**Kick-off: tracked wall-climbing cleaning robot**

Crews who scrub the inner walls of steel water tanks work from ropes. We will build them a small radio-controlled robot that drives up the wall on tracks and scrubs it. We expect to build two a year.

**What it has to do**
- Hold on upright steel plate 5 mm thick or more, under up to 1.5 mm of coating. Patches of soft growth or old netting lie on the plate, and it needs footing there too.
- Climb at 3 m/min or faster, steer, and turn on the spot.
- Cross weld seams 3 mm high.
- Clean a band at least 300 mm wide in one pass, without leaving stripes.
- Stay where it is when the power goes. Stop when the radio link is lost, or when someone presses a button on it.
- Work for 20 minutes at full load on one of our 11.1 V, 5 Ah packs. The rated draw is 145 W.

**Limits**
- It goes in through a 600 mm square hatch and may be no more than 300 mm deep.
- Aim for 7.5 kg. One person lifts it to the wall, so 10 kg is the ceiling.
- It always works on a safety line. The line's attachment must be rated for 1.4 kN.
- Water runs over it and it is hosed down. The inside must stay dry.
- Between runs it stands on the floor by itself, with its underside open for wiping.

**Money and means**
- Materials and bought-in work should stay under €4,000 a robot. There is no separate tooling budget.
- We are a small builder of special machines, with milling, turning, sheet-metal work, welding and several kinds of 3D printing in reach. Outside firms offer casting, moulding, extrusion, forging, springs, rubber parts, coating and circuit boards.

# The design

**Staying on the plate**

I size everything at the 10 kg ceiling, so the weight is 98 N. I expect the centre of mass about 112 mm off the wall. The weight therefore tries to peel the robot off with 98 × 0.112 = 11 N m, or 5.5 N m a track. This moment is the hard load case; sliding is easier.

Suction would have to seal over growth and seams, and it lets go when the power does. Magnets hold without power. They could sit under the hull, but there they must clear a 3 mm seam. By my estimate a block that pulls 117 N across 0.7 mm pulls only about 27 N across 3.7 mm. Magnetic wheels touch along a line, so little of each magnet lies close to the plate. So I put a magnet in every link of two tracks. It is a 25 × 14 × 7 mm Halbach block under a 0.5 mm rubber pad. It pulls 117 N on painted plate, and 59 N across the 2 mm that the pad and 1.5 mm of coating make.

Each track has 27 links of 36.5 mm pitch, and at least four lie flat on the wall. Eight magnets at 59 N give 472 N, so the pads need a friction of 98 / 472 = 0.21 to carry the weight.

The hull must hang on those links without prising them off one by one. Each link has a post with a 15 mm crossbar, and two spring-steel lips under the crossbar carry the hull. Between their ends the lips leave a link 4 mm of free lift, so it can ride over a seam while its neighbours stay down. A skid at each end of a lip leans on the links' backs. The skids are 146 mm apart, which is four pitches.

**Footing in growth**

A magnet does not stop a pad sliding on slime, so each link also carries a slanted spur. Spurs that always stand out would hold the magnets off bare plate. Mine are drawn in by a spring and pushed out by a roller only along the wall run. There the point stands about 6 mm past the pad.

One long cam for all the rollers would be simple, but a single spur on bare plate would press it back and every other spur would go in with it. I use eight short cams a side, each on its own spring. The six middle ones stand 29 mm apart, closer than the links, so each roller has a cam to itself. Each spring gives 2.7 N fitted and 5.3 N at the end of its 10 mm travel, which a 59 N magnet overcomes.

**Driving and stopping**

Nine teeth at 36.5 mm pitch put the pins on a radius of 53.4 mm. The weight asks 49 N × 0.0534 m = 2.6 N m of each track; friction and peeling the magnets come on top. In a turn on the spot the links skid sideways, for which my hand estimate is 9.4 N m at a friction of 0.8. I choose a worm gearmotor of 10 N m rated and 16 N m peak at 12 rpm.

A planetary gearmotor would waste less. The worm gives 10 N m × 1.26 rad/s = 12.6 W from about 38 W. But a planetary unit needs a brake to hold the robot, and the worm holds by itself.

The motor sits inside the hull, and a keyed 12 mm stainless shaft runs out through a sealed housing. The track's pull at peak torque is 16 / 0.0534 = 300 N. It acts 26.5 mm outside the outer bearing, and the bearings are 52 mm apart, so the outer one sees 300 × 78.5 / 52 = 453 N. A 6801 bearing stands about 1 kN. The housing's outer disc lies in a saddle of the hull, which takes this load. Three steel sleeves dowel the gearbox to the hull's wall and take the torque: 16 N m / 22 mm / 3 = 242 N each.

The idlers slide 4 mm each way on jack screws, which set the tension from outside.

**A light, dry hull**

A hull of 450 × 430 × 175 mm in 2 mm aluminium has about 0.7 m² of skin and weighs 3.8 kg before any bracket. Moulded plastic would be lighter, but one mould costs more than both robots of a year. The €4,000 aim therefore settles the process: printed nylon and milled sheet, with no tooling.

Four PA12 sections are bonded to a 12 mm ABS belly. The belly is milled, because it must be flat and carries all three brush drives. It is pocketed down to a 1.5 mm skin. The sections fit a common powder bed, and seats, ribs and bosses need no extra set-ups in them. An epoxy coat must close the nylon's pores; the model does not call for it yet.

The same reasoning holds for the track. There are 108 links a year, too few for a mould. They are printed alike, with tooth pockets on both sides so that one link serves either track.

The ABS lid has sixteen screws and a 5 mm sponge cord in a 3.4 mm groove, a squeeze of 32%. Steel sleeves carry the screws' clamping, so the plastic does not creep. A breather evens out the pressure, and a drain and a leak probe sit in the tail.

The safety eye stands between two deep ribs of the nose. At 1.4 kN they see about 20 MPa in bending, against 48 MPa for PA12.

**Brushes, boxes and wiring**

Three strip brushes turn at 200 rpm on 0.5 N m gearmotors. The belly runs 56 mm off the wall and the bristles reach 69 mm, so they press in by about 13 mm. Each stainless spindle has two bearings, a lip seal and a V-ring.

The radio sits in its own plastic box on the nose. A second box there holds the main switch and the charging socket behind a latched lid, so nobody opens the hull to charge it. All motors are fixed to the hull, and no cable crosses a moving joint. The stop button on the lid cuts the motors' supply through a relay.

**Putting it together**

The belly's inserts go in first, then the hull is bonded. The drive housings go in from outside and the motors through the 384 × 330 mm hatch. Each track is laid round its rail and wheels on the bench without magnets, closed by one clevis pin, and slid onto the hubs as a unit. The magnets are bonded in last, one at a time, because they would snatch at each other on the bench. To take a track off, one draws the clevis pin.

**Against the memo**

- **Hold on 5 mm plate under 1.5 mm of coating:** to be tested. I estimate that a track resists 7.4 N m of peeling, against 5.5 N m at 10 kg. That 5.5 is the weight alone: the bristles' push off the wall has to be measured and added before release. Dirt counts as coating, so pads must be wiped after each run.
- **Footing in growth:** missed where growth or netting is thick, otherwise to be tested. The spurs are meant to stop sliding; they do not replace magnets that thick growth lifts away. On bare plate they push back a little against the magnets. Where growth or netting holds the pads 3 mm off painted plate, or 1.7 mm off the full 1.5 mm of coating, a track resists only about 7.4 × 27 / 59 = 3.4 N m, and the robot comes off. Please tell me how thick it gets, so that I can size the wall run for it.
- **Speed:** met at the pack's 11.1 V, against the 3 m/min asked. 0.3285 m a turn × 12 rpm = 3.9 m/min at the motor's 12 V, and about 3.6 at the pack's 11.1 V. Near the end of the pack, at 9.9 V, I expect about 3.2. That is too close to call, so it has to be timed under load, and a faster gearmotor chosen if it falls short.
- **Turning:** to be tested. Besides the 9.4 N m I expect 10.9 for seconds, which is over the rated 10 but under the peak of 16. That is for the short wall run; a longer one needs more and may pass 16, so the motors must be checked against it before release.
- **3 mm seams:** missed nose down, otherwise to be tested. Links can lift 4 mm between the skids. I expect it to lose its hold in some places nose down, so it should back down over seams. Under the full 1.5 mm of coating it may let go in some places even nose up. The drive may need 13 of its 16 N m for a moment. The wall run must grow longer, so that enough magnets stay down over seams and growth, either way up and under full coating. How many links that takes has to be worked out; they add mass, make turning harder and may push the axles apart. The hull's side sections already lie across the powder bed's diagonal, so a longer hull must be checked against the bed.
- **Cleaning band:** met. The outer brushes stand 100 mm from the middle, so the 108 mm strips overlap by 8 mm and clean 2 × 100 + 108 = 308 mm, over the 300 needed. At 127 mm they would span 362 mm, but leave two stripes of 19 mm.
- **Holding without power, and stopping:** the worm, the relay and the receiver's failsafe provide for it; to be tested.
- **Power:** just missed. 11.1 V × (2 × 3.4 + 3 × 2) A plus 2.5 W of logic is 145 W, which is already the whole rated draw. The relay's coil and the regulator's loss come on top. They must be added up, and the controller must hold the motors' current lower by as much.
- **20 minutes:** 55.5 Wh / 145 W = 23 minutes on paper; to be tested.
- **Size:** met. It is 529 mm high and 500 mm wide, for a hatch of 600 mm, and 272 mm deep from bristle tips to stop button, of the 300 allowed. A longer hull would still pass the hatch end first.
- **Mass:** the 7.5 kg aim is missed. The 10 kg ceiling is met with the short wall run, but not yet shown with the longer one. Hull 2.6, tracks 1.7, running gear 1.4, track motors 1.2, brushes 1.0 and electrics 0.7 come to about 8.6 kg, to be weighed. That leaves 1.4 kg for the longer run and any stronger motors, whose mass must be added up before release. I see no cheap way to save 1.1 kg: can you accept a robot of 8.6 to 10 kg?
- **Safety line, 1.4 kN:** the ribs have margin; the bonded joints are to be tested.
- **Dry inside:** to be tested for leaks before the first climb.
- **Standing:** met. Four feet under the hull touch the floor from 6 to 122 mm behind the belly's face, with the centre of mass at about 56 mm. The belly then stands upright, open for wiping.
- **€4,000:** not costed; parts and outside work must be priced before release. Tool-free processes, stock motors and like links serve it.

The spurs and cams need dry PTFE, which the parts list still lacks, and which has to be renewed whenever the tracks are washed.

The model that follows still has the short wall run. Please don't release it for building until that is changed: it can drop the robot into its line.

design.py (build123d, millimetres) builds the pieces and their assembly, and ends with product, the parts list, where each made piece names the folder of its shop programs. Its other words: bodies: what moves as one, the first standing still; joins: how the copies of a body hold; joints: a tree, each at 0 in the pose drawn; stops: copies that meet at the end of a range; loops: pins that close a linkage; couples: gears, screws, belts and cables; followers: pushed along until they touch; springs: their two ends; cables: drawn only; order: each copy with the way it comes from, and how far; show: about six seconds of the product at work; yearly: how many are made in a year; spec: the ratings, loads, sizes and flows of such a product; drives: what moves each axis. Part 1 of 3:

FILE: design.py
"""Tracked wall-climbing cleaning robot. It stands on its feet, belly toward -x, and climbs along +z.

Its magnets hold it on steel plate, 5 thick or more, under up to 1.5 of coating, and its spurs bite into growth or netting that lies on the plate.
It does not hold on other walls, and always works on a safety line.
"""
import functools
import math

from build123d import *


# Hull. Its pieces are drawn belly down: x across, y along the travel, z from the belly to the lid.
FOOT_D, FOOT_H, FOOT_R = 43, 35, 3
HULL_L, HULL_W, HULL_D, WAIST = 450, 430, 175, 300
TAIL, NOSE = FOOT_H, FOOT_H + HULL_L
SIDE, NECK = HULL_W / 2, WAIST / 2
LOW_RECESS, TOP_RECESS = 134, 430
RECESS_D = 80
WALL, DECK, CORNER_R, RIB_H = 2.5, 2.5, 4, 10
SPLIT, FLANGE_H = 140, 12  # the hull is bonded from a belly and four printed sections
BELLY_T, BELLY_EDGE, BELLY_SKIN, BELLY_ROUND, SPIGOT_TOP = 12, 4, 1.5, 3, 404
BOND, PEG_FLOAT = 0.8, 1.5  # the bond lines and the pegs' slots take up the sections' 0.3 % of scatter; seams are filled and flatted
SPLIT_PEGS = [(7.5, 100), (7.5, 150)]  # from the end face and from the belly
FEET = [(126, 24), (192, 104)]
FOOT_SPIGOT, FOOT_WALL, FOOT_SOLE = 20, 1.5, 2
EAR_R, EAR_FROM, EAR_Z = 15, 139, (190, 328)
DIMPLE_ROWS, DIMPLE_FROM, DIMPLE_PITCH, DIMPLES = (37, 63), 208, 11, 14
INSERT_D, INSERT_L, INSERT_HOLE, BOSS_D = 5, 6, 8, 10  # M4 heat-set insert
SMALL_INSERT_D, SMALL_INSERT_L, SMALL_INSERT_HOLE = 4, 6, 8  # M3 heat-set insert
EYE_X, EYE_PAD, EYE_RIB_AT, EYE_RIB_H, EYE_BEAM, DRAIN = 130, 8, 15, 46, 7, (-58, 20)
DRAIN_D, DRAIN_INSERT, DRAIN_HEAD = 14, (7, 10), 5.5  # boss and plug's head; M6 heat-set insert; height of the head
DRAIN_Z = TAIL + WALL - DRAIN_INSERT[1]  # the boss hangs under the tail, so that the drain's mouth lies flush with the floor
POCKET_R = 7  # where two ribs cross, the corners leave a boss for an insert
POCKET_ROWS = [  # from, to, and the pockets of one half from the centre line out
    (42, 133.5, [(1.5, 68.5), (71.5, 143)]),
    (136.5, 223.5, [(1.5, 68.5)]),
    (141, 223.5, [(125, 149), (152, 208)]),
    (196, 223.5, [(71.5, 122)]),
    (226.5, 290, [(1.5, 68.5), (71.5, 138)]),
    (226.5, 310, [(141, 208)]),
    (300, 362, [(1.5, 68.5), (71.5, 138)]),
    (313, 400, [(141, 208)]),
    (365, 409, [(25, 68.5), (71.5, 138)]),
    (412, 478, [(1.5, 68.5), (71.5, 143)]),
]

# Lid
LID_T, LID_HALF, LID_FROM, LID_TO, LID_EAR_T = 10, 213, 82, 454, 4
LID_BEVEL, LID_BEVEL_TOP, LID_BEVEL_LOW = 9, 30, 13
LID_MID = (LID_FROM + LID_TO) / 2
HATCH_W, HATCH_L, HATCH_R, COAMING = 384, 330, 18, (2, 12)
CORD_W, CORD_L, CORD_R, CORD_D, GROOVE_W, GROOVE_D = 394, 341, 16, 5, 4.8, 3.4  # the groove pinches the cord, which is bonded in with silicone
LID_SKIN, LID_CELLS, LID_RIB, LID_POCKET_R = 1.5, (5, 4), 2.5, 9.5
LID_EAR_SCREWS = [(s * 221, z) for s in (-1, 1) for z in EAR_Z]
LID_RIM_SCREWS = [(s * 206.5, z) for s in (-1, 1) for z in (125, 259, 400)] + [(y, LID_MID + s * 179) for s in (-1, 1) for y in (-120, 0, 120)]
LID_SLEEVE, LID_INSERT = (7, 5.4), (5.6, 8, 0.8)  # each screw clamps a sleeve (outside, bore) onto an insert's head (body, head, its height), and floats by 0.7 each way
SLEEVE_GLUE, WASHER_M4 = 0.1, (9, 4.3, 0.8)
LID_HOLE, LID_COUNTERBORE, LID_PEG, LID_PEG_HOLE = LID_SLEEVE[0] + SLEEVE_GLUE, 10.5, (206.5, 364), (4, 4)
LID_FLUTE = (6, 7.5)  # width and depth of the grooves that lighten the rim between the screws
LID_FLUTES = ([((s * a, LID_MID + t * 180), (s * b, LID_MID + t * 180)) for s in (-1, 1) for t in (-1, 1) for a, b in ((12, 108), (132, 195))]
              + [((s * 206.5, a), (s * 206.5, b)) for s in (-1, 1) for a, b in ((137, 173), (207, 247), (271, 311))])
STOP_AT, STOP_HOLE, STOP_SKIN = (87, LID_MID + 135), 16.2, 4
VENT_AT, VENT_HOLE = (62, LID_MID + 105), 12.2  # M12 breather

# Track. A link is drawn with x from its fork's pin to its tongue's pin, and z toward the inside of the loop.
AXLE_X, DRIVE_Z, IDLER_Z, TRACK_Y = 41, 428, 110, 235
PITCH, LINKS, TEETH = 36.5, 27, 9
LINK_W, LINK_T, TONGUE_W, KNUCKLE_GAP, SIDE_GAP = 28, 10, 14, 0.5, 0.25
SHOULDER_LEAD = (5, 2.5)  # length and depth of the bevel that leads the shoulders beside the tongue under the lips' tips
LINK_DIMPLE, LINK_DIMPLE_DEPTH, LINK_DOT, LINK_DOT_AT = 7, 2, 1.8, (30.5, 3.4)
PIN_D, PIN_TIGHT, PIN_FREE, PIN_LEAD, KNURL = 3, 2.95, 3.1, 0.3, (0.4, 6.4)  # a hinge pin slides home up to its knurl, and is pressed flush
MASTER, MASTER_HEAD, MASTER_TAIL = 2, (5, 1), 2.5  # this link closes the track with a clevis pin
SMALL_CLIP, LARGE_CLIP = (2.3, 6, 0.6), (3.2, 7, 0.6)  # DIN 6799: groove, outside, thickness
MAGNET, MAGNET_AT, GLUE_GAP = (14, 25, 7), 13.6, 0.15
PAD_T, PAD_SUNK, PAD_FROM, PAD_TO, PAD_RIM = 0.5, 0.25, 1, 30, 1.1  # the rim of its recess takes the skidding
PITCH_R = PITCH / 2 / math.sin(math.pi / TEETH)
RETURN_R, RUN_X, KNEE_Z, KNEE_R = 51, -51, 366, 10
FIRST_PIN, IDLER_LEAD = 17, 28.5  # degrees

# Spur: one slanted rod, with the roller at one end and the point at the other. Its heights run along it from the tread, with the spur drawn in.
SPUR_AT, SPUR_SLANT, SPUR_D, SPUR_POINT, SPUR_TRAVEL = 29, 28, 3.8, (1.4, 0.4, 3.5), 8  # the point's diameter, and where its cone starts and ends
SPUR_BODY, SPUR_CORNER, SPUR_PLAY, SPUR_SEAT, SPUR_SHOULDER = 5.4, 0.8, 0.25, 6.5, 18.5  # a square body keeps the roller true; its spring lies between seat and shoulder
SPUR_MOUTH = (-2, 2.5, 1.2)  # from, to and flare: it opens toward the fork only, so that the guide backs a landing point right down to the tread
SPUR_SPRING, SPUR_SPRING_FREE = (5.1, 0.3, 7), 15.5  # outside, wire, coils: it draws the spur in with 1 to 0.3 N
SPUR_PIN, SPUR_PIN_TIGHT, SPUR_PIN_AT, SPUR_SLOT = (1.5, 14), 1.45, 21, 1.9
POST_W, POST_TOP, FORK_T, FORK_W, ROLLER_AT = 8.7, 23.5, 7, 10, 38
ROLLER_D, ROLLER_W, ROLLER_BORE, ROLLER_EDGE, ROLLER_GAP = 10, 4, PIN_FREE, 0.3, 0.25
HANGER, HANGER_X = (9, 4.8, 15), 17.6  # the hull hangs on this bar across the post, close over the magnet
SPUR_PLACE = Pos(SPUR_AT, 0, -LINK_T / 2) * Rot(0, -SPUR_SLANT, 0)

# Sprockets and axles; the stations are distances from the robot's middle plane.
WHEEL_R, WHEEL_W, WHEEL_GROOVE, WHEEL_CORE_R = 44.8, 26, 17, 15
WHEEL_Y, WHEEL_DISC = TRACK_Y - WHEEL_W / 2, (WHEEL_W - WHEEL_GROOVE) / 2
WHEEL_WEB, WHEEL_RIM, WHEEL_LEAD = 2.5, 4, 1.5  # the rims' inner edges lead the posts in
TOOTH_R, TOOTH_TIP, TOOTH_W, TOOTH_RELIEF = 53.6, 4.4, 4, 0.7
TOOTH_SEAT, TOOTH_FLANK = 8.6, 35  # degrees from a tooth to the pin that it drives, and of its root's slope
TOOTH_PLAY, TOOTH_SIDE_PLAY, TOOTH_FLOOR = 0.3, 0.4, -3.3  # in the link's pocket
HUB_AF, HUB_Y, HUB_END, SHAFT_END = 20, 220, 241, 240.5
SHAFT_D, SHAFT_SEAT_D, END_THREAD, END_HOLE = 12, 11.97, 8.5, 11.5
DRIVE_SHAFT_Y, IDLER_SHAFT_Y, MOTOR_KEY_Y, HUB_KEY_Y = 120, 151, 132, 230
KEY, KEY_SUNK, KEYWAY = (18, 4, 4), 2.5, (4.03, 7.8)  # DIN 6885 key; width and height of the keyway in a bore
CLIP_D, CLIP_GROOVE, CLIP_T, END_PLAY = 11.5, 1.1, 1, 0.1  # DIN 471 circlip
BEARING_6801, BEARING_PRESS, BEARING_SHOULDER = (12, 21, 5), 0.05, 19
SHAFT_SEAL, SPINDLE_SEAL, SEAL_PRESS = (14, 24, 7), (14, 22, 4), 0.2
INNER_BEARING_Y, OUTER_BEARING_Y, SEAL_Y = 154, 206, 211.5
COLLAR_Y = OUTER_BEARING_Y + BEARING_6801[2]
HOUSING_R, HOUSING_T, HOUSING_TUBE, HOUSING_DISC, HOUSING_PILOT, HOUSING_END = 33, 17, 32, 10, 30, 219
HOUSING_SCREWS = [(22 * math.cos(math.radians(a)), 22 * math.sin(math.radians(a))) for a in (90, 210, 330)]  # the gearbox's three M5
HOUSING_SEAT, HOUSING_COUNTERBORE, MOUNT_WALL, PILOT_L = 8, 11.5, 5, 4.5
HOUSING_SLEEVE, HOUSING_SLEEVE_HEAD, SEALING_WASHER = (8, 5.3), (11, 1.5), (9, 5.2, 1)  # the screws clamp steel sleeves onto the gearbox, and these dowel it to wall and housing
HOUSING_RING, RING_GROOVE, TROUGH_PLAY, SADDLE_PLAY = (56, 3), (4, 2.25), 0.6, 0.1
GEARBOX_Y, GEARBOX_T, CAN_X, CAN_END = NECK - MOUNT_WALL, 40, 4.5, -128
BRACKET_T, BRACKET_BOX, BRACKET_TAIL, TENSION = 11, (-21, 35, -20, 20), [(-5, -20), (2, -46), (14, -62)], 4
BRACKET_SCREWS, BRACKET_KEY, BRACKET_KEY_H = [(9, -33), (27, -33), (27, -7)], (18, -52, -22), 1.6
JACK_X, JACK_Y, JACK_L, JACK_LUG, JACK_NUT = 20.5, 205, 20, (12, 3, 15), (7.3, 5)  # two screws set and keep the track's tension
THRUST_PLATE = (54, 12, 1.5)

# Rail and entry ramp, in x and z of the robot
RAIL_W, RAIL_WEB, RAIL_WEB_X, RAIL_FACE, RAIL_BACK, RAIL_TOP = 35, 4, 33, -26.3, -12, 375
RAIL_PROFILE = [(RAIL_FACE, 192), (-12, 158), (9, 158), (RAIL_BACK, 192), (RAIL_BACK, 338), (8, RAIL_TOP), (-14, RAIL_TOP), (RAIL_FACE, 347)]
RAIL_GROOVE, RAIL_MOUTH, RAIL_TAPERS, RAIL_KEEL = 13, 20, (150, 178, 385, 425), 2  # the groove widens at both ends, where the forks arrive
# The rollers run on a row of cams in the groove of ramp and rail, which push the spurs out. The cams stand closer than the links, each on its own spring:
# where a spur meets bare plate or a lump only its own cam gives way, so the other spurs stay out and the magnets stay down.
CAM_X, CAM_W, CAM_T, CAM_TRAVEL = -23.7, 12, 4, 10
CAM_FACE = [(-5.5, 158), (-20.8, 173), (CAM_X, 198), (CAM_X, 352.4), (-15.7, 377), (9.5, 409)]
EXIT_FACE = [CAM_FACE[0], (-17, 163), CAM_FACE[1]]  # in reverse, a link that already lies on the wall meets only the gentle slope, under which the cam gives way
CAMS, CAM_FIRST, CAM_PITCH, END_CAM_PITCH = 6, 196.5, 29, 27.5  # like cams along the rail's flat, between an exit cam and an entry cam
CAM_FLAT, CAM_LEAD, CAM_CROWN, EXIT_CREST, ENTRY_CREST = 25, 9.5, 5, 1.9, 1.4  # a 45 degree lead at each end takes the roller over; the end cams' crests lie behind the flat
CAM_BLADE, CAM_TONGUE, CAM_SIDE_GAP, CAM_END_GAP = (5.8, 10.5, 1.2), 1.6, 0.4, 1.2  # width, depth, bevel; one lead is a tongue, which lies in the next cam's forked lead
CAM_STEM_D, CAM_SLEEVE_D, CAM_BOSS_D, CAM_HEAD, CAM_PLAY = 5, 7.5, 12.5, 2.5, 0.5  # each stem slides in a long sleeve of the rail, inside its spring
CAM_SPRING, CAM_SPRING_FREE, CAM_SPRING_FITTED, CAM_POCKET = (9, 0.55, 5), 26, 16, 9.6  # outside, wire, coils: each pushes with 2.7 to 5.3 N
CAM_SLOT, SLOT_KEEL = (7, CAM_BLADE[1] + CAM_TRAVEL, 1.5), (14, 24.5, 3.5)  # the blades' room in the groove's floor, and the wall round it
CAM_ROOM = CAM_FLAT / 2 + CAM_LEAD + CAM_END_GAP
CAM_Z = [CAM_FIRST + k * CAM_PITCH for k in range(CAMS)]
CAM_STATIONS = [  # z of each stem, and x of its spring's seat on the cam and of its clip
    (CAM_Z[0] - END_CAM_PITCH, -9.5, 15), *[(z, CAM_X + CAM_HEAD, 2.8) for z in CAM_Z], (CAM_Z[-1] + END_CAM_PITCH, -10.5, 20)]
SPUR_PUSH = ROLLER_AT - (CAM_X - RUN_X + (LINK_T - ROLLER_D) / 2) / math.cos(math.radians(SPUR_SLANT))
PUSHED_LINKS = range(5, 12)
# Two steel lips flank the posts, close behind the links. The hull hangs by them on the hangers, and leans on the links' backs with the skid at each of their ends.
LIP_MID, LIP_FLAT, LIP_T, LIP_SLOT, LIP_EDGE, LIP_RISE, HANGER_PLAY = 267, 118, 2, 9.4, 15, 4, 0.15
LIP_R, LIP_DIP, LIP_SLOPE, LIP_LEAD, LIP_TAIL, LIP_FLARE = 8, 18, 9, 9, 11, 3  # bend radius; angle and length down to the skid; angle, length and flare of the lead-in
LIP_SCREWS, PILLAR = [(x, 11.7) for x in (-45, 0, 45)], (16, 6.6)
LIP_Z = LINK_T / 2 + LIP_RISE + LIP_T  # the face that the hangers run on, from the line of the hinge pins
RAIL_POCKETS, RAIL_SKIN = [(161, 214), (230, 259), (275, 304), (320, 363)], 1.3  # from and to; they lighten the rail's inner cheek, and open into the groove
OUTER_POCKETS = [(161, 192), (342, 369)]  # likewise in the ends of the outer cheek
RAIL_SCREW_X, RAIL_SCREW_Z, RAIL_PEG_Z, RAIL_RIB_Z, RAIL_DIMPLE = 19.5, (216, 327), (250, 305), (233, 290), (4.5, 372.5)
RAIL_PEG_D, RAIL_PEG_HOLE, RAIL_FLOAT = 5, 5.3, 0.5  # the lower peg locates the rail; the upper peg and both screws lie in slots along it
# A hollow brace along the rail's back ties the outer cheek to the web, so that the lips stay under the hangers when the links skid sideways in a turn: x, and the distance from the hull
RAIL_BRACE = [(10.5, RAIL_WEB), (14, RAIL_WEB), (7.5, 10.2), (7.5, 18.2), (-8.5, RAIL_W - 0.5), (RAIL_BACK, RAIL_W - 0.5), (RAIL_BACK, 11), (3.2, 11)]
RAIL_BRACE_Z, LIP_COUNTERBORE = (192.5, 337.5), 6.2  # the lips' screws go in through the brace, and its powder comes out there
RAMP_W, RAMP_FROM = 32.5, 2
RAMP_PROFILE = [(RAIL_FACE, 347), (-14, RAIL_TOP), (15, RAIL_TOP), (19, 384), (14, 404), (-2, 412), (-27.3, 349.5)]
RAMP_SCREW, RAMP_PEG = (-1, 7), (-1, 29.5)

# Brushes: y, z and the angle at which each stands
BRUSHES = [(0, 387, -2), (-100, 171, 22), (100, 171, -20)]
PAD_R, PAD_REACH, PAD_LOW, PAD_HIGH, PAD_FLOOR = 28, 39, 2, 3, 1
HOLDER_FROM, HOLDER_TO, HOLDER_L, HOLDER_T, HOLDER_BOSS = 5.5, 26, 29, 12, 15
LUG_AT, LUG_L, LUG_T, LUG_H, CROSS_SCREW, HOLDER_SEAT = 9.5, 6.6, 3.4, 8, 4.3, 16
BACK_L, BACK_W, BACK_H, CAP_L, CAP_W, CAP_OVER = 116, 10, 11, 3.5, 13, 2
STRIP_L, STRIP_W, STRIP_H, TUFTS, TUFT_PITCH, BRISTLE_TIP = 108, 7.6, 4, 17, 6.3, 69
SPINDLE_JOURNAL, SPINDLE_NOSE_D, SPINDLE_NOSE, SPINDLE_BORE, SPINDLE_DEPTH, SPINDLE_SCREW = 24, 7.97, 10, 6, 15.5, 12.5
SPINDLE_SEAT, SPINDLE_SPAN, SPINDLE_THREAD, SPINDLE_HOLE, SPINDLE_FLAT = 5.5, 16, 7, 10, 3  # seat: from the belly's face to the first bearing
SPINDLE_END = SPINDLE_SEAT + HOLDER_FROM + SPINDLE_NOSE
MOUNT_H, MOUNT_D, MOUNT_FOOT, MOUNT_FLANGE, MOUNT_PILOT = 24, 39, 4, 46, 27
MOUNT_SEAT, SEAL_SHOULDER = (MOUNT_PILOT + 0.2, BELLY_T - SPINDLE_SEAT + 0.2), 18  # in the belly
MOUNT_SCREWS = [(x, y) for x in (-18, 18) for y in (-18, 18)]
BRUSH_MOTOR_SCREWS = [(15.5 * math.cos(math.radians(a)), 15.5 * math.sin(math.radians(a))) for a in (0, 120, 240)]  # 37 mm gearmotor
BRUSH_MOTOR_L = 76

# Boxes on the nose, in the robot's axes about the middle of their floors
RADIO_AT, RADIO_BOX, COVER_T = (54.5, -115), (97, 64, 42), 2
SWITCH_AT, SWITCH_BOX, BOX_R = (39, 72), (62, 69, 35), 8
BOX_WALL, BOX_RIM, PANEL_SCREWS = 2.5, 4, [(-20.5, -24), (20.5, 24)]
COLLAR_D, COLLAR_BORE, COLLAR_H, BOX_PEG = 18, 13, 4, 20
COLLAR_HOLE, COLLAR_FLOAT = COLLAR_D + 0.4, 0.5  # one collar locates each box; its second collar or its peg lies in a slot
PANEL_Z, PANEL_T, ROCKER_AT, JACK_AT = 24, 2, (0, -12), (0, 15)
GASKET_T, GASKET_FITTED, BOX_LID_T, BOX_HINGE, BOX_KNUCKLE, BOX_LID_OPEN = 3, 2, 4, (34.5, 36.5), 10, 109
LATCH_Y, LATCH_W, LATCH_PIVOT, LATCH_FRONT, LATCH_T, LATCH_TAIL, LATCH_OPEN = 4.5, 27, (-37.5, 26), -45, 2.5, 15.5, 16
LATCH_DIMPLES = [(1.6, (-41, 27)), (2.4, (-37.5, 19.5))]  # diameter and place, in each cheek
BOX_PIN_HOLE = 2.05  # the pins are bonded
SPRING_Z, SPRING_D, SPRING_WIRE, SPRING_SEAT, SPRING_FREE = 20.5, 4, 0.4, -32, 15
STAPLE_D, STAPLE_W, STAPLE_L, STAPLE_R, STAPLE_LEAN, STAPLE_AT = 1.2, 10, 19, 2.5, 38, (-39.1, 16.5)

BATTERY, BATTERY_Z, CAGE_SCREW, FOAM_T, FOAM_FITTED = (138, 46, 26), 295, 82, 3, 2.1
LEAD_SLOT = (9, 20)  # from the pack's middle; open at the foot, so that the cage drops over the leads
BOARD, BOARD_Z, BOARD_HOLES, SPACER_H = (150, 100, 1.6), 180, [(x, y) for x in (-70, 70) for y in (-45, 45)], 15
HEADERS = {  # XT30, JST VH, XH and PH, and Molex KK: no two kinds of circuit share a plug
    "Supply": (10.2, 5.2, 10.7, 18), "Return": (10.2, 5.2, 10.7, 18), "Power": (9.8, 9.7, 9.4, 16), "Wide power": (13.8, 9.7, 9.4, 16), "Interlock": (5.1, 5.8, 10.7, 16),
    "Small": (5.9, 4.5, 6, 8), "Two-way": (7.4, 5.8, 7, 10), "Three-way": (9.9, 5.8, 7, 10), "Four-way": (12.4, 5.8, 7, 10),
}
SOCKETS = {
    "near track": ("Power", -58, 42), "far track": ("Power", 58, 42), "battery": ("Supply", -4, 42), "switch": ("Return", 12, 42),
    "near brush": ("Wide power", -62, -2), "far brush": ("Wide power", 62, -2), "centre brush": ("Wide power", 28, 42),
    "stop": ("Interlock", -18, 42), "leak": ("Small", -44, -44), "charge": ("Two-way", -15, 26),
    "receiver": ("Three-way", -30, 42), "near encoder": ("Four-way", -44.5, 42), "far encoder": ("Four-way", 43, 42),
}
PIN_HOLES = {
    **{kind: [(-2.5, 0, 1.8), (2.5, 0, 1.8)] for kind in ("Supply", "Return")}, "Power": [(-1.98, 0, 1.7), (1.98, 0, 1.7), (-3.48, 3.4, 1.45)],
    "Wide power": [(-3.96, 0, 1.7), (0, 0, 1.7), (3.96, 0, 1.7), (-5.46, 3.4, 1.45)],
}
FUSE_AT, FUSE_PINS, PROBE_AT = (9.5, 29), (9.92, 3.4), (-20, 40)  # holder for a mini blade fuse

CUT, KEEP = Mode.SUBTRACT, Mode.INTERSECT
FLIP = Rot(180, 0, 0)


def block(x0, x1, y0, y1, z0, z1, mode=Mode.ADD):
    with Locations(((x0 + x1) / 2, (y0 + y1) / 2, (z0 + z1) / 2)):
        return Box(abs(x1 - x0), abs(y1 - y0), abs(z1 - z0), mode=mode)


def rod(d, start, end, at=(0, 0), axis="z", mode=Mode.ADD):
    """A cylinder along an axis; at gives the two other coordinates in the order x, y, z."""
    mid = (start + end) / 2
    place, turn = {"x": ((mid, *at), (0, 90, 0)), "y": ((at[0], mid, at[1]), (90, 0, 0)), "z": ((*at, mid), (0, 0, 0))}[axis]
    with Locations(place):
        return Cylinder(d / 2, abs(end - start), rotation=turn, mode=mode)


def outline(points, plane=Plane.XY, radius=0):
    with BuildSketch(plane) as sketch:
        Polygon(*points, align=None)
        if radius:
            fillet(sketch.vertices(), radius)
    return sketch.sketch


def rounded(w, h, radius, at=(0, 0), z=0):
    with BuildSketch(Plane.XY.offset(z)) as sketch:
        with Locations(at):
            RectangleRounded(w, h, radius)
    return sketch.sketch


def raise_to(sketch, height, mode=Mode.ADD):
    return extrude(sketch, amount=abs(height), dir=(0, 0, math.copysign(1, height)), mode=mode)


def spin(*profile, mode=Mode.ADD):
    """Turns a profile of radius and height about z."""
    return revolve(outline(profile, Plane.XZ), axis=Axis.Z, mode=mode)


def drilled(d, mouth, depth):
    """A blind hole along z that ends in a drill's point; a negative depth goes down."""
    point = math.copysign(d / 2 / math.tan(math.radians(59)), depth)
    spin((0, mouth), (d / 2, mouth), (d / 2, mouth + depth), (0, mouth + depth + point), mode=CUT)


def mirrored(part):
    with BuildPart() as other:
        add(mirror(part, about=Plane.YZ, mode=Mode.PRIVATE))
    return other.part


# ---------------------------------------------------------------- hull

def belly_corners(inset=0, shoulder=TOP_RECESS):
    half = [(NECK - inset, TAIL + inset), (NECK - inset, LOW_RECESS + inset), (SIDE - inset, LOW_RECESS + inset),
            (SIDE - inset, shoulder - inset), (NECK - inset, shoulder - inset), (NECK - inset, NOSE - inset)]
    return half + [(-x, y) for x, y in reversed(half)]


def belly_outline():
    return outline(belly_corners(), radius=CORNER_R)


def spigot_outline(play=BOND):
    return outline(belly_corners(WALL + play, SPIGOT_TOP + WALL), radius=CORNER_R + WALL + play)


def belly_pockets():
    """Centre, width and length of each pocket."""
    return sorted({(s * (a + b) / 2, (y0 + y1) / 2, b - a, y1 - y0) for y0, y1, row in POCKET_ROWS for a, b in row for s in (-1, 1)})


BELLY_INSERTS = [(y + a, z + b) for y, z, _ in BRUSHES for a, b in MOUNT_SCREWS] + [(s * CAGE_SCREW, BATTERY_Z) for s in (-1, 1)]
BOARD_INSERTS = [(x, BOARD_Z + y) for x, y in BOARD_HOLES]


def spindle_bore():
    """The seal's seat from outside and the motor mount's from inside, each with its lead-in, and a shoulder between them."""
    seal, deep, mount, floor = SPINDLE_SEAL[1] / 2, SPINDLE_SEAL[2], MOUNT_SEAT[0] / 2, BELLY_T - MOUNT_SEAT[1]
    with BuildPart() as bore:
        spin((0, 0), (seal + 0.5, 0), (seal, 0.5), (seal, deep), (SEAL_SHOULDER / 2, deep), (SEAL_SHOULDER / 2, floor), (mount, floor), (mount, BELLY_T - 0.5), (mount + 0.5, BELLY_T), (0, BELLY_T))
    return bore.part


def make_belly():
    with BuildPart() as belly:
        raise_to(belly_outline(), BELLY_EDGE)
        fillet(belly.edges().group_by(Axis.Z)[0], BELLY_ROUND)
        raise_to(spigot_outline(), BELLY_T)
        with BuildSketch(Plane.XY.offset(BELLY_SKIN)):
            for x, y, w, h in belly_pockets():
                with Locations((x, y)):
                    RectangleRounded(w, h, POCKET_R)
        extrude(amount=BELLY_T, mode=CUT)
        with Locations(*[(y, z) for y, z, _ in BRUSHES]):
            add(spindle_bore(), mode=CUT)
        with Locations(*[(x, y, BELLY_T) for x, y in BELLY_INSERTS]):
            Hole(INSERT_D / 2, INSERT_HOLE)
        with Locations(*[(x, y, BELLY_T) for x, y in BOARD_INSERTS]):
            Hole(SMALL_INSERT_D / 2, SMALL_INSERT_HOLE)
    return belly.part


def lid_insert_seat():
    """The insert's head lies flush with the deck."""
    body, head, high = LID_INSERT
    with BuildPart() as seat:
        rod(body, HULL_D - INSERT_HOLE, HULL_D)
        rod(head + 0.3, HULL_D - high, HULL_D)
    return seat.part


@functools.cache
def hull_shell():
    """Walls, recesses and deck as one, before they are parted into sections."""
    middle = (0, (TAIL + NOSE) / 2)
    with BuildPart() as shell:
        raise_to(rounded(HULL_W, HULL_L, CORNER_R, middle, RECESS_D), HULL_D - RECESS_D)
        fillet(shell.edges().group_by(Axis.Z)[-1], BELLY_ROUND)
        raise_to(outline(belly_corners(), Plane.XY.offset(BELLY_EDGE), CORNER_R), RECESS_D - BELLY_EDGE)
        raise_to(outline(belly_corners(WALL), radius=CORNER_R + WALL), RECESS_D + WALL, CUT)
        raise_to(rounded(HULL_W - 2 * WALL, HULL_L - 2 * WALL, CORNER_R / 2, middle, RECESS_D + WALL), HULL_D - DECK - RECESS_D - WALL, CUT)
        thick, deep = COAMING  # it keeps the deck flat under the cord
        raise_to(rounded(HATCH_W + 2 * thick, HATCH_L + 2 * thick, HATCH_R + thick, (0, LID_MID), HULL_D - DECK), -deep)
        raise_to(rounded(HATCH_W, HATCH_L, HATCH_R, (0, LID_MID), HULL_D), -DECK - deep, CUT)
        for end, way, hatch in ((TAIL, 1, LID_MID - HATCH_L / 2), (NOSE, -1, LID_MID + HATCH_L / 2)):
            for x in (-SPLIT, SPLIT):  # bonding flanges
                block(x - WALL, x + WALL, end + way, end + way * (WALL + FLANGE_H), BELLY_T + 1, HULL_D - 1)
                block(x - WALL, x + WALL, end + way * WALL, hatch, HULL_D - DECK - FLANGE_H, HULL_D - 1)
            for x in (-45, 45):
                block(x - 1.5, x + 1.5, end + way, end + way * (WALL + RIB_H), BELLY_T + 1, HULL_D - 1)
                block(x - 1.5, x + 1.5, end + way * WALL, hatch, HULL_D - DECK - RIB_H, HULL_D - 1)
        for at in LID_RIM_SCREWS:
            rod(BOSS_D + 1.5, HULL_D - INSERT_HOLE - 2, HULL_D - 1, at)
        with Locations(*LID_RIM_SCREWS):
            add(lid_insert_seat(), mode=CUT)
    return shell.part


def end_section(end, way):
    with BuildPart() as section:
        add(hull_shell())
        block(-SPLIT, SPLIT, end, end + way * 100, 0, HULL_D, KEEP)
        for s in (-1, 1):  # the pegs' slots set the height of the deck and leave the length free
            with BuildSketch(Plane.YZ.offset(s * SPLIT)), Locations(*[(end + way * (along + 1), up) for along, up in SPLIT_PEGS]):
                SlotCenterToCenter(2 * PEG_FLOAT, 4.3)
            extrude(amount=WALL, both=True, mode=CUT)
    return section.part


def make_hull_tail():
    with BuildPart() as tail:
        add(end_section(TAIL, 1))
        for s in (-1, 1):
            rod(FOOT_SPIGOT, TAIL - WALL, TAIL, (s * FEET[0][0], FEET[0][1]), "y")
        rod(DRAIN_D, DRAIN_Z, TAIL + 1, DRAIN, "y")
        rod(DRAIN_INSERT[0], DRAIN_Z, TAIL + WALL, DRAIN, "y", CUT)  # M6 insert for the drain plug
    return tail.part


def make_hull_nose():
    with BuildPart() as nose:
        add(end_section(NOSE, -1))
        for x, y in (RADIO_AT, *[(SWITCH_AT[0] + a, SWITCH_AT[1] + b) for a, b in (ROCKER_AT, JACK_AT)]):  # cable collars, which locate the boxes
            rod(COLLAR_D, NOSE, NOSE + COLLAR_H, (y, x), "y")
            rod(COLLAR_BORE, NOSE - WALL, NOSE + COLLAR_H, (y, x), "y", CUT)
        rod(4, NOSE, NOSE + 2, (RADIO_AT[1], RADIO_AT[0] + BOX_PEG), "y")
        # the safety eye's pad lies between two deep ribs, which carry a fall to the belly and to a beam along the hatch
        hatch, root = LID_MID + HATCH_L / 2, NOSE - EYE_RIB_H
        block(-EYE_RIB_AT, EYE_RIB_AT, NOSE - EYE_PAD, NOSE - 1, EYE_X - 16, EYE_X + 16)
        rib = [(NOSE - 1, BELLY_T + 1), (NOSE - 1, HULL_D - 1), (hatch + 1, HULL_D - 1), (hatch + 1, HULL_D - DECK - COAMING[1]), (root, EYE_X - 20), (NOSE - WALL - RIB_H, BELLY_T + 1)]
        for s in (-1, 1):
            extrude(outline(rib, Plane.YZ.offset(s * EYE_RIB_AT)), amount=1.5, both=True)
        block(-SPLIT, SPLIT, hatch + 1, hatch + EYE_BEAM, HULL_D - DECK - COAMING[1], HULL_D - 1)
        rod(8.4, NOSE - EYE_PAD, NOSE, (0, EYE_X), "y", CUT)
    return nose.part


@functools.cache
def side_section():
    """The far side with both of its recesses: it carries all the seats of one track."""
    inner = SIDE - WALL
    with BuildPart() as side:
        add(hull_shell())
        block(SPLIT, SIDE + EAR_R, TAIL, NOSE, 0, HULL_D, KEEP)
        for end, way in ((TAIL, 1), (NOSE, -1)):
            for along, up in SPLIT_PEGS:
                rod(4, SPLIT - WALL, SPLIT, (end + way * (along + 1), up), "x")
        rod(FOOT_SPIGOT, TAIL - WALL, TAIL, FEET[1], "y")
        # trough and mounting wall of the track drive
        drive, clear = (DRIVE_Z, AXLE_X), BELLY_T + 0.3
        with BuildPart() as trough:
            rod(2 * (HOUSING_R + WALL), NECK - 1, inner + 1, drive, "x")
            block(NECK - 1, inner + 1, TAIL, TOP_RECESS - 1, 0, HULL_D, KEEP)
            block(NECK - WALL, inner + 1, SPIGOT_TOP, TOP_RECESS - 1.5, BELLY_EDGE, clear + 2)
        block(NECK - MOUNT_WALL, NECK, DRIVE_Z - 37, DRIVE_Z + 34, clear, RECESS_D - 1)
        rod(2 * HOUSING_R + TROUGH_PLAY, NECK, HOUSING_END - HOUSING_DISC, drive, "x", CUT)
        rod(2 * HOUSING_R + SADDLE_PLAY, NECK, SIDE, drive, "x", CUT)  # the housing's outer disc lies in a saddle, which takes the track's pull
        rod(HOUSING_PILOT + 0.3, NECK - MOUNT_WALL, NECK, drive, "x", CUT)
        for a, b in HOUSING_SCREWS:
            rod(HOUSING_SLEEVE[0] + SLEEVE_GLUE, NECK - MOUNT_WALL, NECK, (DRIVE_Z + b, AXLE_X + a), "x", CUT)
        # seat of the idler bracket
        block(NECK - 5, NECK - 1, IDLER_Z - 60, LOW_RECESS + 1, 40, RECESS_D + 1)
        for a, b in BRACKET_SCREWS:
            rod(BOSS_D + 1, NECK - 12.5, NECK - 1, (IDLER_Z + b, AXLE_X + a), "x")
            rod(INSERT_D, NECK - 10.5, NECK, (IDLER_Z + b, AXLE_X + a), "x", CUT)
        key_x, key_from, key_to = BRACKET_KEY
        block(NECK - 2, NECK, IDLER_Z + key_from - TENSION, IDLER_Z + key_to + TENSION, AXLE_X + key_x - 3.15, AXLE_X + key_x + 3.15, CUT)
        # seat of the thrust plate, with a gusset over each jack screw
        long, wide, thick = THRUST_PLATE
        block(JACK_Y - wide / 2 - 2, inner + 1, LOW_RECESS + 1, LOW_RECESS + 5, AXLE_X - long / 2 - 1.5, AXLE_X + long / 2 + 2)
        for s in (-1, 1):
            gusset = [(NECK - 1, LOW_RECESS + 1), (inner + 1, LOW_RECESS + 1), (inner + 1, LOW_RECESS + 26), (NECK - 1, LOW_RECESS + 5)]
            extrude(outline(gusset, Plane.XY.offset(AXLE_X + s * JACK_X)), amount=1.5, both=True)
        block(JACK_Y - wide / 2 - 0.2, JACK_Y + wide / 2 + 0.2, LOW_RECESS, LOW_RECESS + thick, AXLE_X - long / 2 - 0.2, AXLE_X + long / 2 + 0.2, CUT)
        # ribs, and the seat of the rail
        for z in (*RAIL_SCREW_Z, sum(RAIL_SCREW_Z) / 2):
            block(inner - RIB_H, inner + 1, z - 1.5, z + 1.5, clear, HULL_D - DECK - 12)
        for low, row in zip((clear, DIMPLE_ROWS[1] - 4), DIMPLE_ROWS):
            block(inner - 2, inner + 1, DIMPLE_FROM - 8, DIMPLE_FROM + DIMPLES * DIMPLE_PITCH, low, row + 4)
        for z in RAIL_SCREW_Z:
            rod(BOSS_D + 1, SIDE - INSERT_HOLE - WALL, inner + 1, (z, RAIL_SCREW_X), "x")
            rod(INSERT_D, SIDE - INSERT_HOLE, SIDE, (z, RAIL_SCREW_X), "x", CUT)
        for z in RAIL_PEG_Z:
            rod(BOSS_D + 1, SIDE - 3 - WALL, inner + 1, (z, RAIL_SCREW_X), "x")
        with BuildSketch(Plane.YZ.offset(SIDE)):
            with Locations((RAIL_PEG_Z[0], RAIL_SCREW_X)):
                Circle(RAIL_PEG_HOLE / 2)
            with Locations((RAIL_PEG_Z[1], RAIL_SCREW_X)):
                SlotCenterToCenter(2 * RAIL_FLOAT, RAIL_PEG_HOLE)
        extrude(amount=-3, mode=CUT)
        with Locations(*[(0, DIMPLE_FROM + k * DIMPLE_PITCH, x) for x in DIMPLE_ROWS for k in range(DIMPLES)]):
            rod(3, SIDE - 3, SIDE, axis="x", mode=CUT)
        # half-round bosses under the lid's ears
        with BuildPart() as bosses:
            for z in EAR_Z:
                rod(2 * EAR_R, EAR_FROM, HULL_D, (LID_HALF, z))
            block(0, inner + 0.5, TAIL, NOSE, 0, HULL_D, CUT)
        for z in EAR_Z:  # hollow below their inserts
            rod(2 * (EAR_R - WALL), EAR_FROM + WALL, HULL_D - DECK - COAMING[1], (LID_HALF, z), mode=CUT)
        with Locations(*LID_EAR_SCREWS[2:]):
            add(lid_insert_seat(), mode=CUT)
        rod(LID_PEG_HOLE[0] - 0.4, HULL_D, HULL_D + 3, LID_PEG)
        raise_to(spigot_outline(0), clear, CUT)
    return side.part

CORNERWISE = Rot(0, 45, 0) * Rot(90, 0, 0) * Pos(0, -(TAIL + NOSE) / 2, 0)  # a side lies across the powder bed's diagonal


def make_far_side():
    with BuildPart() as side:
        add(CORNERWISE * side_section())
    return side.part


def make_near_side():
    with BuildPart() as side:
        add(CORNERWISE * mirrored(side_section()))
    return side.part


def make_foot():
    with BuildPart() as foot:
        rod(FOOT_D, 0, FOOT_H)
        rod(FOOT_D - 2 * FOOT_WALL, FOOT_SOLE, FOOT_H - WALL, mode=CUT)
        fillet(foot.edges().group_by(Axis.Z)[1], FOOT_R - FOOT_WALL)
        fillet(foot.edges().group_by(Axis.Z)[0], FOOT_R)
        rod(FOOT_SPIGOT + 0.3, FOOT_H - WALL, FOOT_H, mode=CUT)
    return foot.part


def lid_outline(ears):
    half = [(LID_HALF - LID_BEVEL, LID_FROM), (LID_HALF, LID_FROM + LID_BEVEL_LOW), (LID_HALF, LID_TO - LID_BEVEL_TOP), (LID_HALF - LID_BEVEL, LID_TO)]
    with BuildSketch() as sketch:
        Polygon(*half, *[(-x, y) for x, y in reversed(half)], align=None)
        if ears:
            with Locations(*[(s * LID_HALF, z) for s in (-1, 1) for z in EAR_Z]):
                Circle(EAR_R)
            fillet([v for v in sketch.vertices() if any(abs(abs(v.Y - z) - EAR_R) < 0.1 for z in EAR_Z)], 3.5)
    return sketch.sketch


def lid_pockets():
    """The pockets' width and length, and their centres by depth: the one under the stop button and the breather is shallower."""
    across, along = LID_CELLS
    w, h = (HATCH_W + LID_RIB) / across, (HATCH_L + LID_RIB) / along
    centres = [((i - (across - 1) / 2) * w, LID_MID + (k - (along - 1) / 2) * h) for i in range(across) for k in range(along)]
    button = min(centres, key=lambda at: math.dist(at, STOP_AT))
    return w - LID_RIB, h - LID_RIB, {LID_T - LID_SKIN: [at for at in centres if at != button], LID_T - STOP_SKIN: [button]}


def make_lid():
    with BuildPart() as lid:
        raise_to(lid_outline(False), LID_T)
        raise_to(lid_outline(True), LID_EAR_T)
        w, h, pockets = lid_pockets()
        for depth, centres in pockets.items():
            with BuildSketch(), Locations(*centres):
                RectangleRounded(w, h, LID_POCKET_R)
            extrude(amount=depth, mode=CUT)
        with BuildSketch():
            with Locations((0, LID_MID)):
                RectangleRounded(CORD_W + GROOVE_W, CORD_L + GROOVE_W, CORD_R + GROOVE_W / 2)
                RectangleRounded(CORD_W - GROOVE_W, CORD_L - GROOVE_W, CORD_R - GROOVE_W / 2, mode=CUT)
        extrude(amount=GROOVE_D, mode=CUT)
        with BuildSketch():
            for a, b in LID_FLUTES:
                SlotCenterPoint((Vector(a) + Vector(b)) / 2, b, LID_FLUTE[0])
        extrude(amount=LID_FLUTE[1], mode=CUT)
        with Locations(*[(x, y, LID_T) for x, y in LID_RIM_SCREWS]):
            CounterBoreHole(LID_HOLE / 2, LID_COUNTERBORE / 2, LID_T - LID_EAR_T)
        with Locations(*[(x, y, LID_T) for x, y in LID_EAR_SCREWS]):
            Hole(LID_HOLE / 2)
        with BuildSketch():
            with Locations((-LID_PEG[0], LID_PEG[1])):
                Circle(LID_PEG_HOLE[0] / 2)
            with Locations(LID_PEG):
                SlotCenterToCenter(2 * PEG_FLOAT, LID_PEG_HOLE[0])
        extrude(amount=LID_PEG_HOLE[1], mode=CUT)
        rod(STOP_HOLE, 0, LID_T, STOP_AT, mode=CUT)  # 16 mm panel button
        rod(VENT_HOLE, 0, LID_T, VENT_AT, mode=CUT)
    return lid.part


def make_lid_sleeve():
    outside, bore = LID_SLEEVE
    with BuildPart() as sleeve:
        rod(outside, 0, LID_EAR_T)
        chamfer(sleeve.edges().group_by(Axis.Z)[0], 0.2)
        rod(bore, 0, LID_EAR_T, mode=CUT)
    return sleeve.part


def make_lid_cord():
    with BuildPart() as cord:
        with BuildSketch(Plane.XZ):
            with Locations((CORD_W / 2, 0)):
                Circle(CORD_D / 2)
        sweep(path=rounded(CORD_W, CORD_L, CORD_R).wire())
    return cord.part


# ---------------------------------------------------------------- track

def tooth_outline(grow=0):
    """A chain tooth on the wheel's x axis: each flank is a seat for a link's knuckle, and runs out into a wide root."""
    pin, seat = Vector(PITCH_R, 0).rotate(Axis.Z, TOOTH_SEAT), LINK_T / 2 + TOOTH_PLAY
    high, low = (pin + Vector(0, -seat).rotate(Axis.Z, -angle) for angle in (0, TOOTH_FLANK))
    root = low + Vector(-7.5, 0).rotate(Axis.Z, -TOOTH_FLANK)
    with BuildSketch() as sketch:
        with BuildLine():
            Polyline((TOOTH_R, 0), (TOOTH_R, TOOTH_TIP / 2), high)
            RadiusArc(high, low, seat)
            Polyline(low, root, (WHEEL_R - WHEEL_RIM - 1, root.Y), (WHEEL_R - WHEEL_RIM - 1, 0))
            mirror(about=Plane.XZ)
        make_face()
        if grow:
            offset(amount=grow, kind=Kind.INTERSECTION)
    return sketch.sketch


def make_link():
    half, knuckle = LINK_T / 2, LINK_T / 2 + KNUCKLE_GAP
    lead = [(PITCH - knuckle - SHOULDER_LEAD[0], half), (PITCH - knuckle, half - SHOULDER_LEAD[1]), (PITCH - knuckle, half)]
    fork, pocket, pocket_w = TONGUE_W / 2 + SIDE_GAP, (WHEEL_GROOVE + TOOTH_W) / 2, TOOTH_W + 2 * TOOTH_SIDE_PLAY
    tooth = Pos(PITCH / 2, PITCH_R * math.cos(math.pi / TEETH)) * Rot(0, 0, 180 / TEETH - TOOTH_SEAT - 90) * tooth_outline(TOOTH_PLAY)
    with BuildPart() as link:
        with BuildSketch(Plane.XZ):
            with Locations((PITCH / 2, 0)):
                SlotCenterToCenter(PITCH, LINK_T)
        extrude(amount=LINK_W / 2, both=True)
        fillet([e for side in (0, -1) for e in link.edges().group_by(Axis.Y)[side]], 0.5)
        block(-knuckle, knuckle, -fork, fork, -LINK_T, LINK_T, CUT)
        rod(LINK_DIMPLE, -half, LINK_DIMPLE_DEPTH - half, (PITCH + 1, 0), mode=CUT)
        for s in (-1, 1):
            block(PITCH - knuckle, PITCH + knuckle, s * TONGUE_W / 2, s * LINK_W, -LINK_T, LINK_T, CUT)
            extrude(outline(lead, Plane.XZ.offset(-s * TONGUE_W / 2)), amount=LINK_W / 2, dir=(0, s, 0), mode=CUT)
            with BuildSketch(Plane.XZ.offset(s * pocket)):  # a pocket on each side, so that one link serves both tracks
                add(tooth)
                with Locations((PITCH - 10, TOOTH_FLOOR)):
                    Rectangle(10, LINK_T, align=Align.MIN)
            extrude(amount=pocket_w / 2, both=True, mode=CUT)
            rod(LINK_DOT, 2, half, (LINK_DOT_AT[0], s * LINK_DOT_AT[1]), mode=CUT)
        # slanted post in which the spur slides, with the hanger across it
        along = Plane(SPUR_PLACE)
        with BuildPart() as post:
            with BuildSketch(Plane.XZ), Locations((HANGER_X, LIP_Z + HANGER_PLAY + HANGER[1] / 2)):
                SlotOverall(*HANGER[:2])
            extrude(amount=HANGER[2] / 2, both=True)
            chamfer([e for side in (0, -1) for e in post.edges().group_by(Axis.Y)[side]], 0.3)
            split(bisect_by=along.offset(POST_TOP), keep=Keep.BOTTOM)
            with BuildSketch(along.offset(SPUR_SEAT)):
                RectangleRounded(POST_W, POST_W, 2)
            extrude(amount=POST_TOP - SPUR_SEAT)
        fillet([e for e in link.edges(Select.NEW) if abs(e.center().Z - half) < 0.01], 0.5)
        with Locations(SPUR_PLACE):
            add(spur_bore(), mode=CUT)
        for d, at in ((PIN_D, (0, 0)), (PIN_FREE, (PITCH, 0)), (SPUR_PIN_TIGHT, on_spur(SPUR_PIN_AT))):
            rod(d, -LINK_W, LINK_W, at, "y", CUT)
        with Locations(*[Pos(0, s * LINK_W / 2, 0) * Rot(-90 * s, 0, 0) for s in (-1, 1)]):
            CounterSinkHole(PIN_D / 2, PIN_D / 2 + PIN_LEAD, 1, 90)
        # pockets in the tread for the pad and the magnet
        long, wide = (size / 2 + GLUE_GAP for size in MAGNET[:2])
        with Locations((0, 0, -half)):
            add(raise_to(pad_outline(0), PAD_SUNK, Mode.PRIVATE), mode=CUT)
        block(MAGNET_AT - long, MAGNET_AT + long, -wide, wide, -half, PAD_SUNK + MAGNET[2] + GLUE_GAP - half, CUT)
    return link.part


def on_spur(height):
    """x and z in the link of a point on the spur's axis."""
    at = (SPUR_PLACE * Pos(0, 0, height)).position
    return at.X, at.Z


def spur_bore():
    """A flared mouth, the guide of the point, a cup for the spring, and the guide of the body, with a lead-in."""
    guide, wide, corner, cup = SPUR_D / 2 + 0.2, SPUR_BODY + 2 * SPUR_PLAY, SPUR_CORNER + SPUR_PLAY, SPUR_SEAT + 3
    mouth, throat, flare = SPUR_MOUTH
    with BuildPart() as bore:
        with BuildSketch(Plane.XY.offset(mouth)), Locations((-flare / 2, 0)):
            Circle(guide + flare / 2)
        with BuildSketch(Plane.XY.offset(throat)):
            Circle(guide)
        loft()
        rod(2 * guide, throat, SPUR_SEAT)
        rod(SPUR_SPRING[0] + 0.4, SPUR_SEAT, cup)
        raise_to(rounded(wide, wide, corner, z=cup), POST_TOP - cup)
        extrude(rounded(wide, wide, corner, z=POST_TOP - 0.3), amount=0.3, taper=-45)
    return bore.part


def pad_outline(play=0.1):
    """It covers the tread from the fork's cheeks to the tongue, with a notch for the spur."""
    gap = LINK_T / 2 + KNUCKLE_GAP + 0.9
    with BuildSketch() as sketch:
        with Locations(((PAD_FROM + PAD_TO) / 2, 0)):
            RectangleRounded(PAD_TO - PAD_FROM - 2 * play, LINK_W - 2 * (PAD_RIM + play), 1)
        RectangleRounded(2 * (gap + play), TONGUE_W + 2 * (SIDE_GAP + PAD_RIM + play), 0.5, mode=CUT)
        if play:
            with Locations((SPUR_AT + 1, 0)):
                SlotCenterToCenter(2, SPUR_D + 2.6, mode=CUT)
    return sketch.sketch


def make_grip_pad():
    with BuildPart() as pad:
        raise_to(pad_outline(), PAD_T)
    return pad.part


def make_spur():
    """Drawn in, the slot's end meets the link's pin; right out, the fork meets the post."""
    (point, start, end), fork, pin = SPUR_POINT, POST_TOP + SPUR_TRAVEL, SPUR_PIN[0]
    slot = SPUR_TRAVEL + pin + 0.2
    with BuildPart() as spur:
        with BuildSketch(Plane.XZ):
            with Locations((0, ROLLER_AT)):
                Circle(FORK_T / 2)
                Rectangle(FORK_T, ROLLER_AT - fork, align=(Align.CENTER, Align.MAX))
        extrude(amount=FORK_W / 2, both=True)
        fillet(spur.edges().filter_by(Plane.XZ), 0.6)
        raise_to(rounded(SPUR_BODY, SPUR_BODY, SPUR_CORNER, z=SPUR_SHOULDER), fork - SPUR_SHOULDER)
        spin((0, start), (point / 2, start), (SPUR_D / 2, end), (SPUR_D / 2, SPUR_SHOULDER), (0, SPUR_SHOULDER))
        with BuildSketch(Plane.XZ), Locations((0, SPUR_PIN_AT + (slot - pin) / 2)):
            SlotOverall(slot, SPUR_SLOT, rotation=90)
        extrude(amount=SPUR_BODY, both=True, mode=CUT)
        rod(ROLLER_D + 2 * ROLLER_GAP, -ROLLER_W / 2 - ROLLER_GAP, ROLLER_W / 2 + ROLLER_GAP, (0, ROLLER_AT), "y", CUT)
        rod(PIN_TIGHT, -FORK_W, FORK_W, (0, ROLLER_AT), "y", CUT)
    return spur.part


def coil(spring, fitted):
    outside, wire, _ = spring
    return tube(outside, outside - 2 * wire, fitted)


def make_spur_spring():
    return coil(SPUR_SPRING, SPUR_SHOULDER - SPUR_SEAT)


def make_pressed_spur_spring():
    """The same spring, in a link whose spur the cam has pushed out."""
    return coil(SPUR_SPRING, SPUR_SHOULDER - SPUR_SEAT - SPUR_PUSH)


def make_magnet():
    with BuildPart() as magnet:
        Box(*MAGNET)
    return magnet.part


def make_roller():
    r, edge = ROLLER_D / 2, ROLLER_EDGE
    with BuildPart() as roller:
        spin((ROLLER_BORE / 2, 0), (r, 0), (r, ROLLER_W - edge), (r - edge, ROLLER_W), (ROLLER_BORE / 2, ROLLER_W))
        chamfer(roller.edges().group_by(Axis.Z)[0].sort_by(SortBy.RADIUS)[-1], edge)
    return roller.part


def wheel(driven):
    disc, back, relief = WHEEL_DISC, WHEEL_DISC - TOOTH_W, TOOTH_R - 3.5
    with BuildPart() as part:
        with BuildSketch(), PolarLocations(0, TEETH):
            add(tooth_outline())
        extrude(amount=disc)
        spin((0, back), (relief, back), (TOOTH_R + 0.5, back + TOOTH_RELIEF), (TOOTH_R + 0.5, disc - TOOTH_RELIEF), (relief, disc), (0, disc), mode=KEEP)
        groove = [(WHEEL_R, disc - WHEEL_LEAD), (WHEEL_R - WHEEL_RIM, disc), (WHEEL_R - WHEEL_RIM - 1, disc), (WHEEL_R - WHEEL_RIM - 4, WHEEL_WEB), (WHEEL_CORE_R + 2, WHEEL_WEB), (WHEEL_CORE_R, WHEEL_WEB + 2)]
        spin((0, 0), (WHEEL_R, 0), *groove, *[(r, WHEEL_W - z) for r, z in reversed(groove)], (WHEEL_R, WHEEL_W - 0.8), (WHEEL_R - 0.8, WHEEL_W), (0, WHEEL_W))
        with BuildSketch():
            RegularPolygon(HUB_AF / 2 + 0.2, 6, major_radius=False)
        extrude(amount=HUB_END - WHEEL_Y, mode=CUT)
        chamfer([e for e in part.edges().group_by(Axis.Z)[0] if e.geom_type == GeomType.LINE], 0.6)
        rod(4.5, 0, WHEEL_W, mode=CUT)
        rod(*((22, WHEEL_W - 1) if driven else (7.6, WHEEL_W - 4.5)), WHEEL_W, mode=CUT)
    return part.part


def make_sprocket():
    return wheel(True)


def make_idler_wheel():
    return wheel(False)


def keyed_bore(start, end):
    rod(SHAFT_D, start, end, mode=CUT)
    block(0, KEYWAY[1], -KEYWAY[0] / 2, KEYWAY[0] / 2, start, end, CUT)


def make_hub():
    long, r = HUB_END - HUB_Y, HUB_AF / 2
    with BuildPart() as hub:
        hexagon(HUB_AF, 0, long)
        spin((0, 0.3), (SHAFT_D / 2, 0.3), (SHAFT_D / 2 + 0.3, 0), (r + 2, 0), (r + 2, long - 2), (r, long), (0, long), mode=KEEP)
        keyed_bore(0, long)
    return hub.part


def clip_groove(bearing):
    """Radius and height of a circlip's groove, from below, under the bearing's face at this height."""
    top = bearing - END_PLAY
    return [(SHAFT_SEAT_D / 2, top - CLIP_GROOVE), (CLIP_D / 2, top - CLIP_GROOVE), (CLIP_D / 2, top), (SHAFT_D / 2, top)]


def axle_shaft(start, *keys):
    """Its origin is the collar that meets the outer bearing; the seal runs on the collar, and the hub lies against it."""
    seat, collar = SHAFT_SEAT_D / 2, SHAFT_SEAL[0] / 2
    foot, hub, end = (y - COLLAR_Y for y in (start, HUB_Y, SHAFT_END))
    with BuildPart() as shaft:
        spin((0, foot), (seat - 0.5, foot), (seat, foot + 0.5), *clip_groove(INNER_BEARING_Y - COLLAR_Y), (SHAFT_D / 2, 0), (collar, 0), (collar, hub - 0.3), (collar - 0.3, hub),
             (seat, hub), (seat, end - 0.5), (seat - 0.5, end), (0, end))
        with Locations(*[key_place(y - COLLAR_Y) for y in keys]):
            add(make_key(), mode=CUT)
        rod(4, end - END_THREAD, end, mode=CUT)
        drilled(3.3, end, -END_HOLE)
    return shaft.part


def key_place(z=0):
    return radial(SHAFT_D / 2 - KEY_SUNK, z)


def make_drive_shaft():
    return axle_shaft(DRIVE_SHAFT_Y, MOTOR_KEY_Y, HUB_KEY_Y)


def make_idler_shaft():
    return axle_shaft(IDLER_SHAFT_Y, HUB_KEY_Y)


def bearing_bores(start):
    """Both bearing seats of an axle and the seal's seat outside them, each with its lead-in and shoulder."""
    _, d, w = BEARING_6801
    r, bore, seal = (d - BEARING_PRESS) / 2, BEARING_SHOULDER / 2, SHAFT_SEAL[1] / 2
    inner, outer, floor, end = (y - NECK for y in (INNER_BEARING_Y, OUTER_BEARING_Y, SEAL_Y, HOUSING_END))
    spin((0, start), (r + 0.5, start), (r + 0.5, inner - 1), (r, inner), (r, inner + w), (bore, inner + w), (bore, outer), (r, outer), (r, outer + w), (r + 0.5, floor),
         (seal, floor), (seal, end - 0.5), (seal + 0.5, end), (0, end), mode=CUT)


def make_drive_housing():
    end, ring, (wide, deep), tube_r = HOUSING_END - NECK, sum(HOUSING_RING) / 2, RING_GROOVE, HOUSING_TUBE / 2
    with BuildPart() as housing:
        spin((0, -PILOT_L), (HOUSING_PILOT / 2 - 0.6, -PILOT_L), (HOUSING_PILOT / 2, 0.6 - PILOT_L), (HOUSING_PILOT / 2, 0),
             (ring - wide / 2, 0), (ring - wide / 2, deep), (ring + wide / 2, deep), (ring + wide / 2, 0), (HOUSING_R, 0), (HOUSING_R, HOUSING_T),
             (tube_r, HOUSING_T), (tube_r - 1.5, HOUSING_T + 3), (tube_r - 1.5, end - HOUSING_DISC - 7), (tube_r, end - HOUSING_DISC - 4), (tube_r, end - HOUSING_DISC),
             (HOUSING_R, end - HOUSING_DISC), (HOUSING_R, end), (HOUSING_R - 3, end), (HOUSING_R - 3, end - 7), (tube_r, end - 7), (tube_r, end), (0, end))
        with BuildSketch():  # the flange is hollow between its screws
            Circle(ring - wide / 2 - 1.5)
            Circle(HOUSING_PILOT / 2 + 0.5, mode=CUT)
            with Locations(*HOUSING_SCREWS):
                Circle(HOUSING_COUNTERBORE / 2 + 2.2, mode=CUT)
        extrude(amount=HOUSING_T - 4, mode=CUT)
        bearing_bores(-PILOT_L)
        for at in HOUSING_SCREWS:  # a driver reaches each screw through the outer disc
            rod(HOUSING_SLEEVE[0] + SLEEVE_GLUE, 0, HOUSING_SEAT, at, mode=CUT)
            rod(HOUSING_COUNTERBORE, HOUSING_SEAT, end, at, mode=CUT)
    return housing.part


def make_housing_sleeve():
    """Its origin is under its head."""
    (outside, bore), (head, high), long = HOUSING_SLEEVE, HOUSING_SLEEVE_HEAD, HOUSING_SEAT + MOUNT_WALL
    with BuildPart() as sleeve:
        rod(outside, -long, 0)
        chamfer(sleeve.edges().group_by(Axis.Z)[0], 0.3)
        rod(head, 0, high)
        rod(bore, -long, high, mode=CUT)
    return sleeve.part


def thrust_outline():
    return rounded(*THRUST_PLATE[:2], 1)


def make_thrust_plate():
    with BuildPart() as plate:
        raise_to(thrust_outline(), THRUST_PLATE[2])
    return plate.part
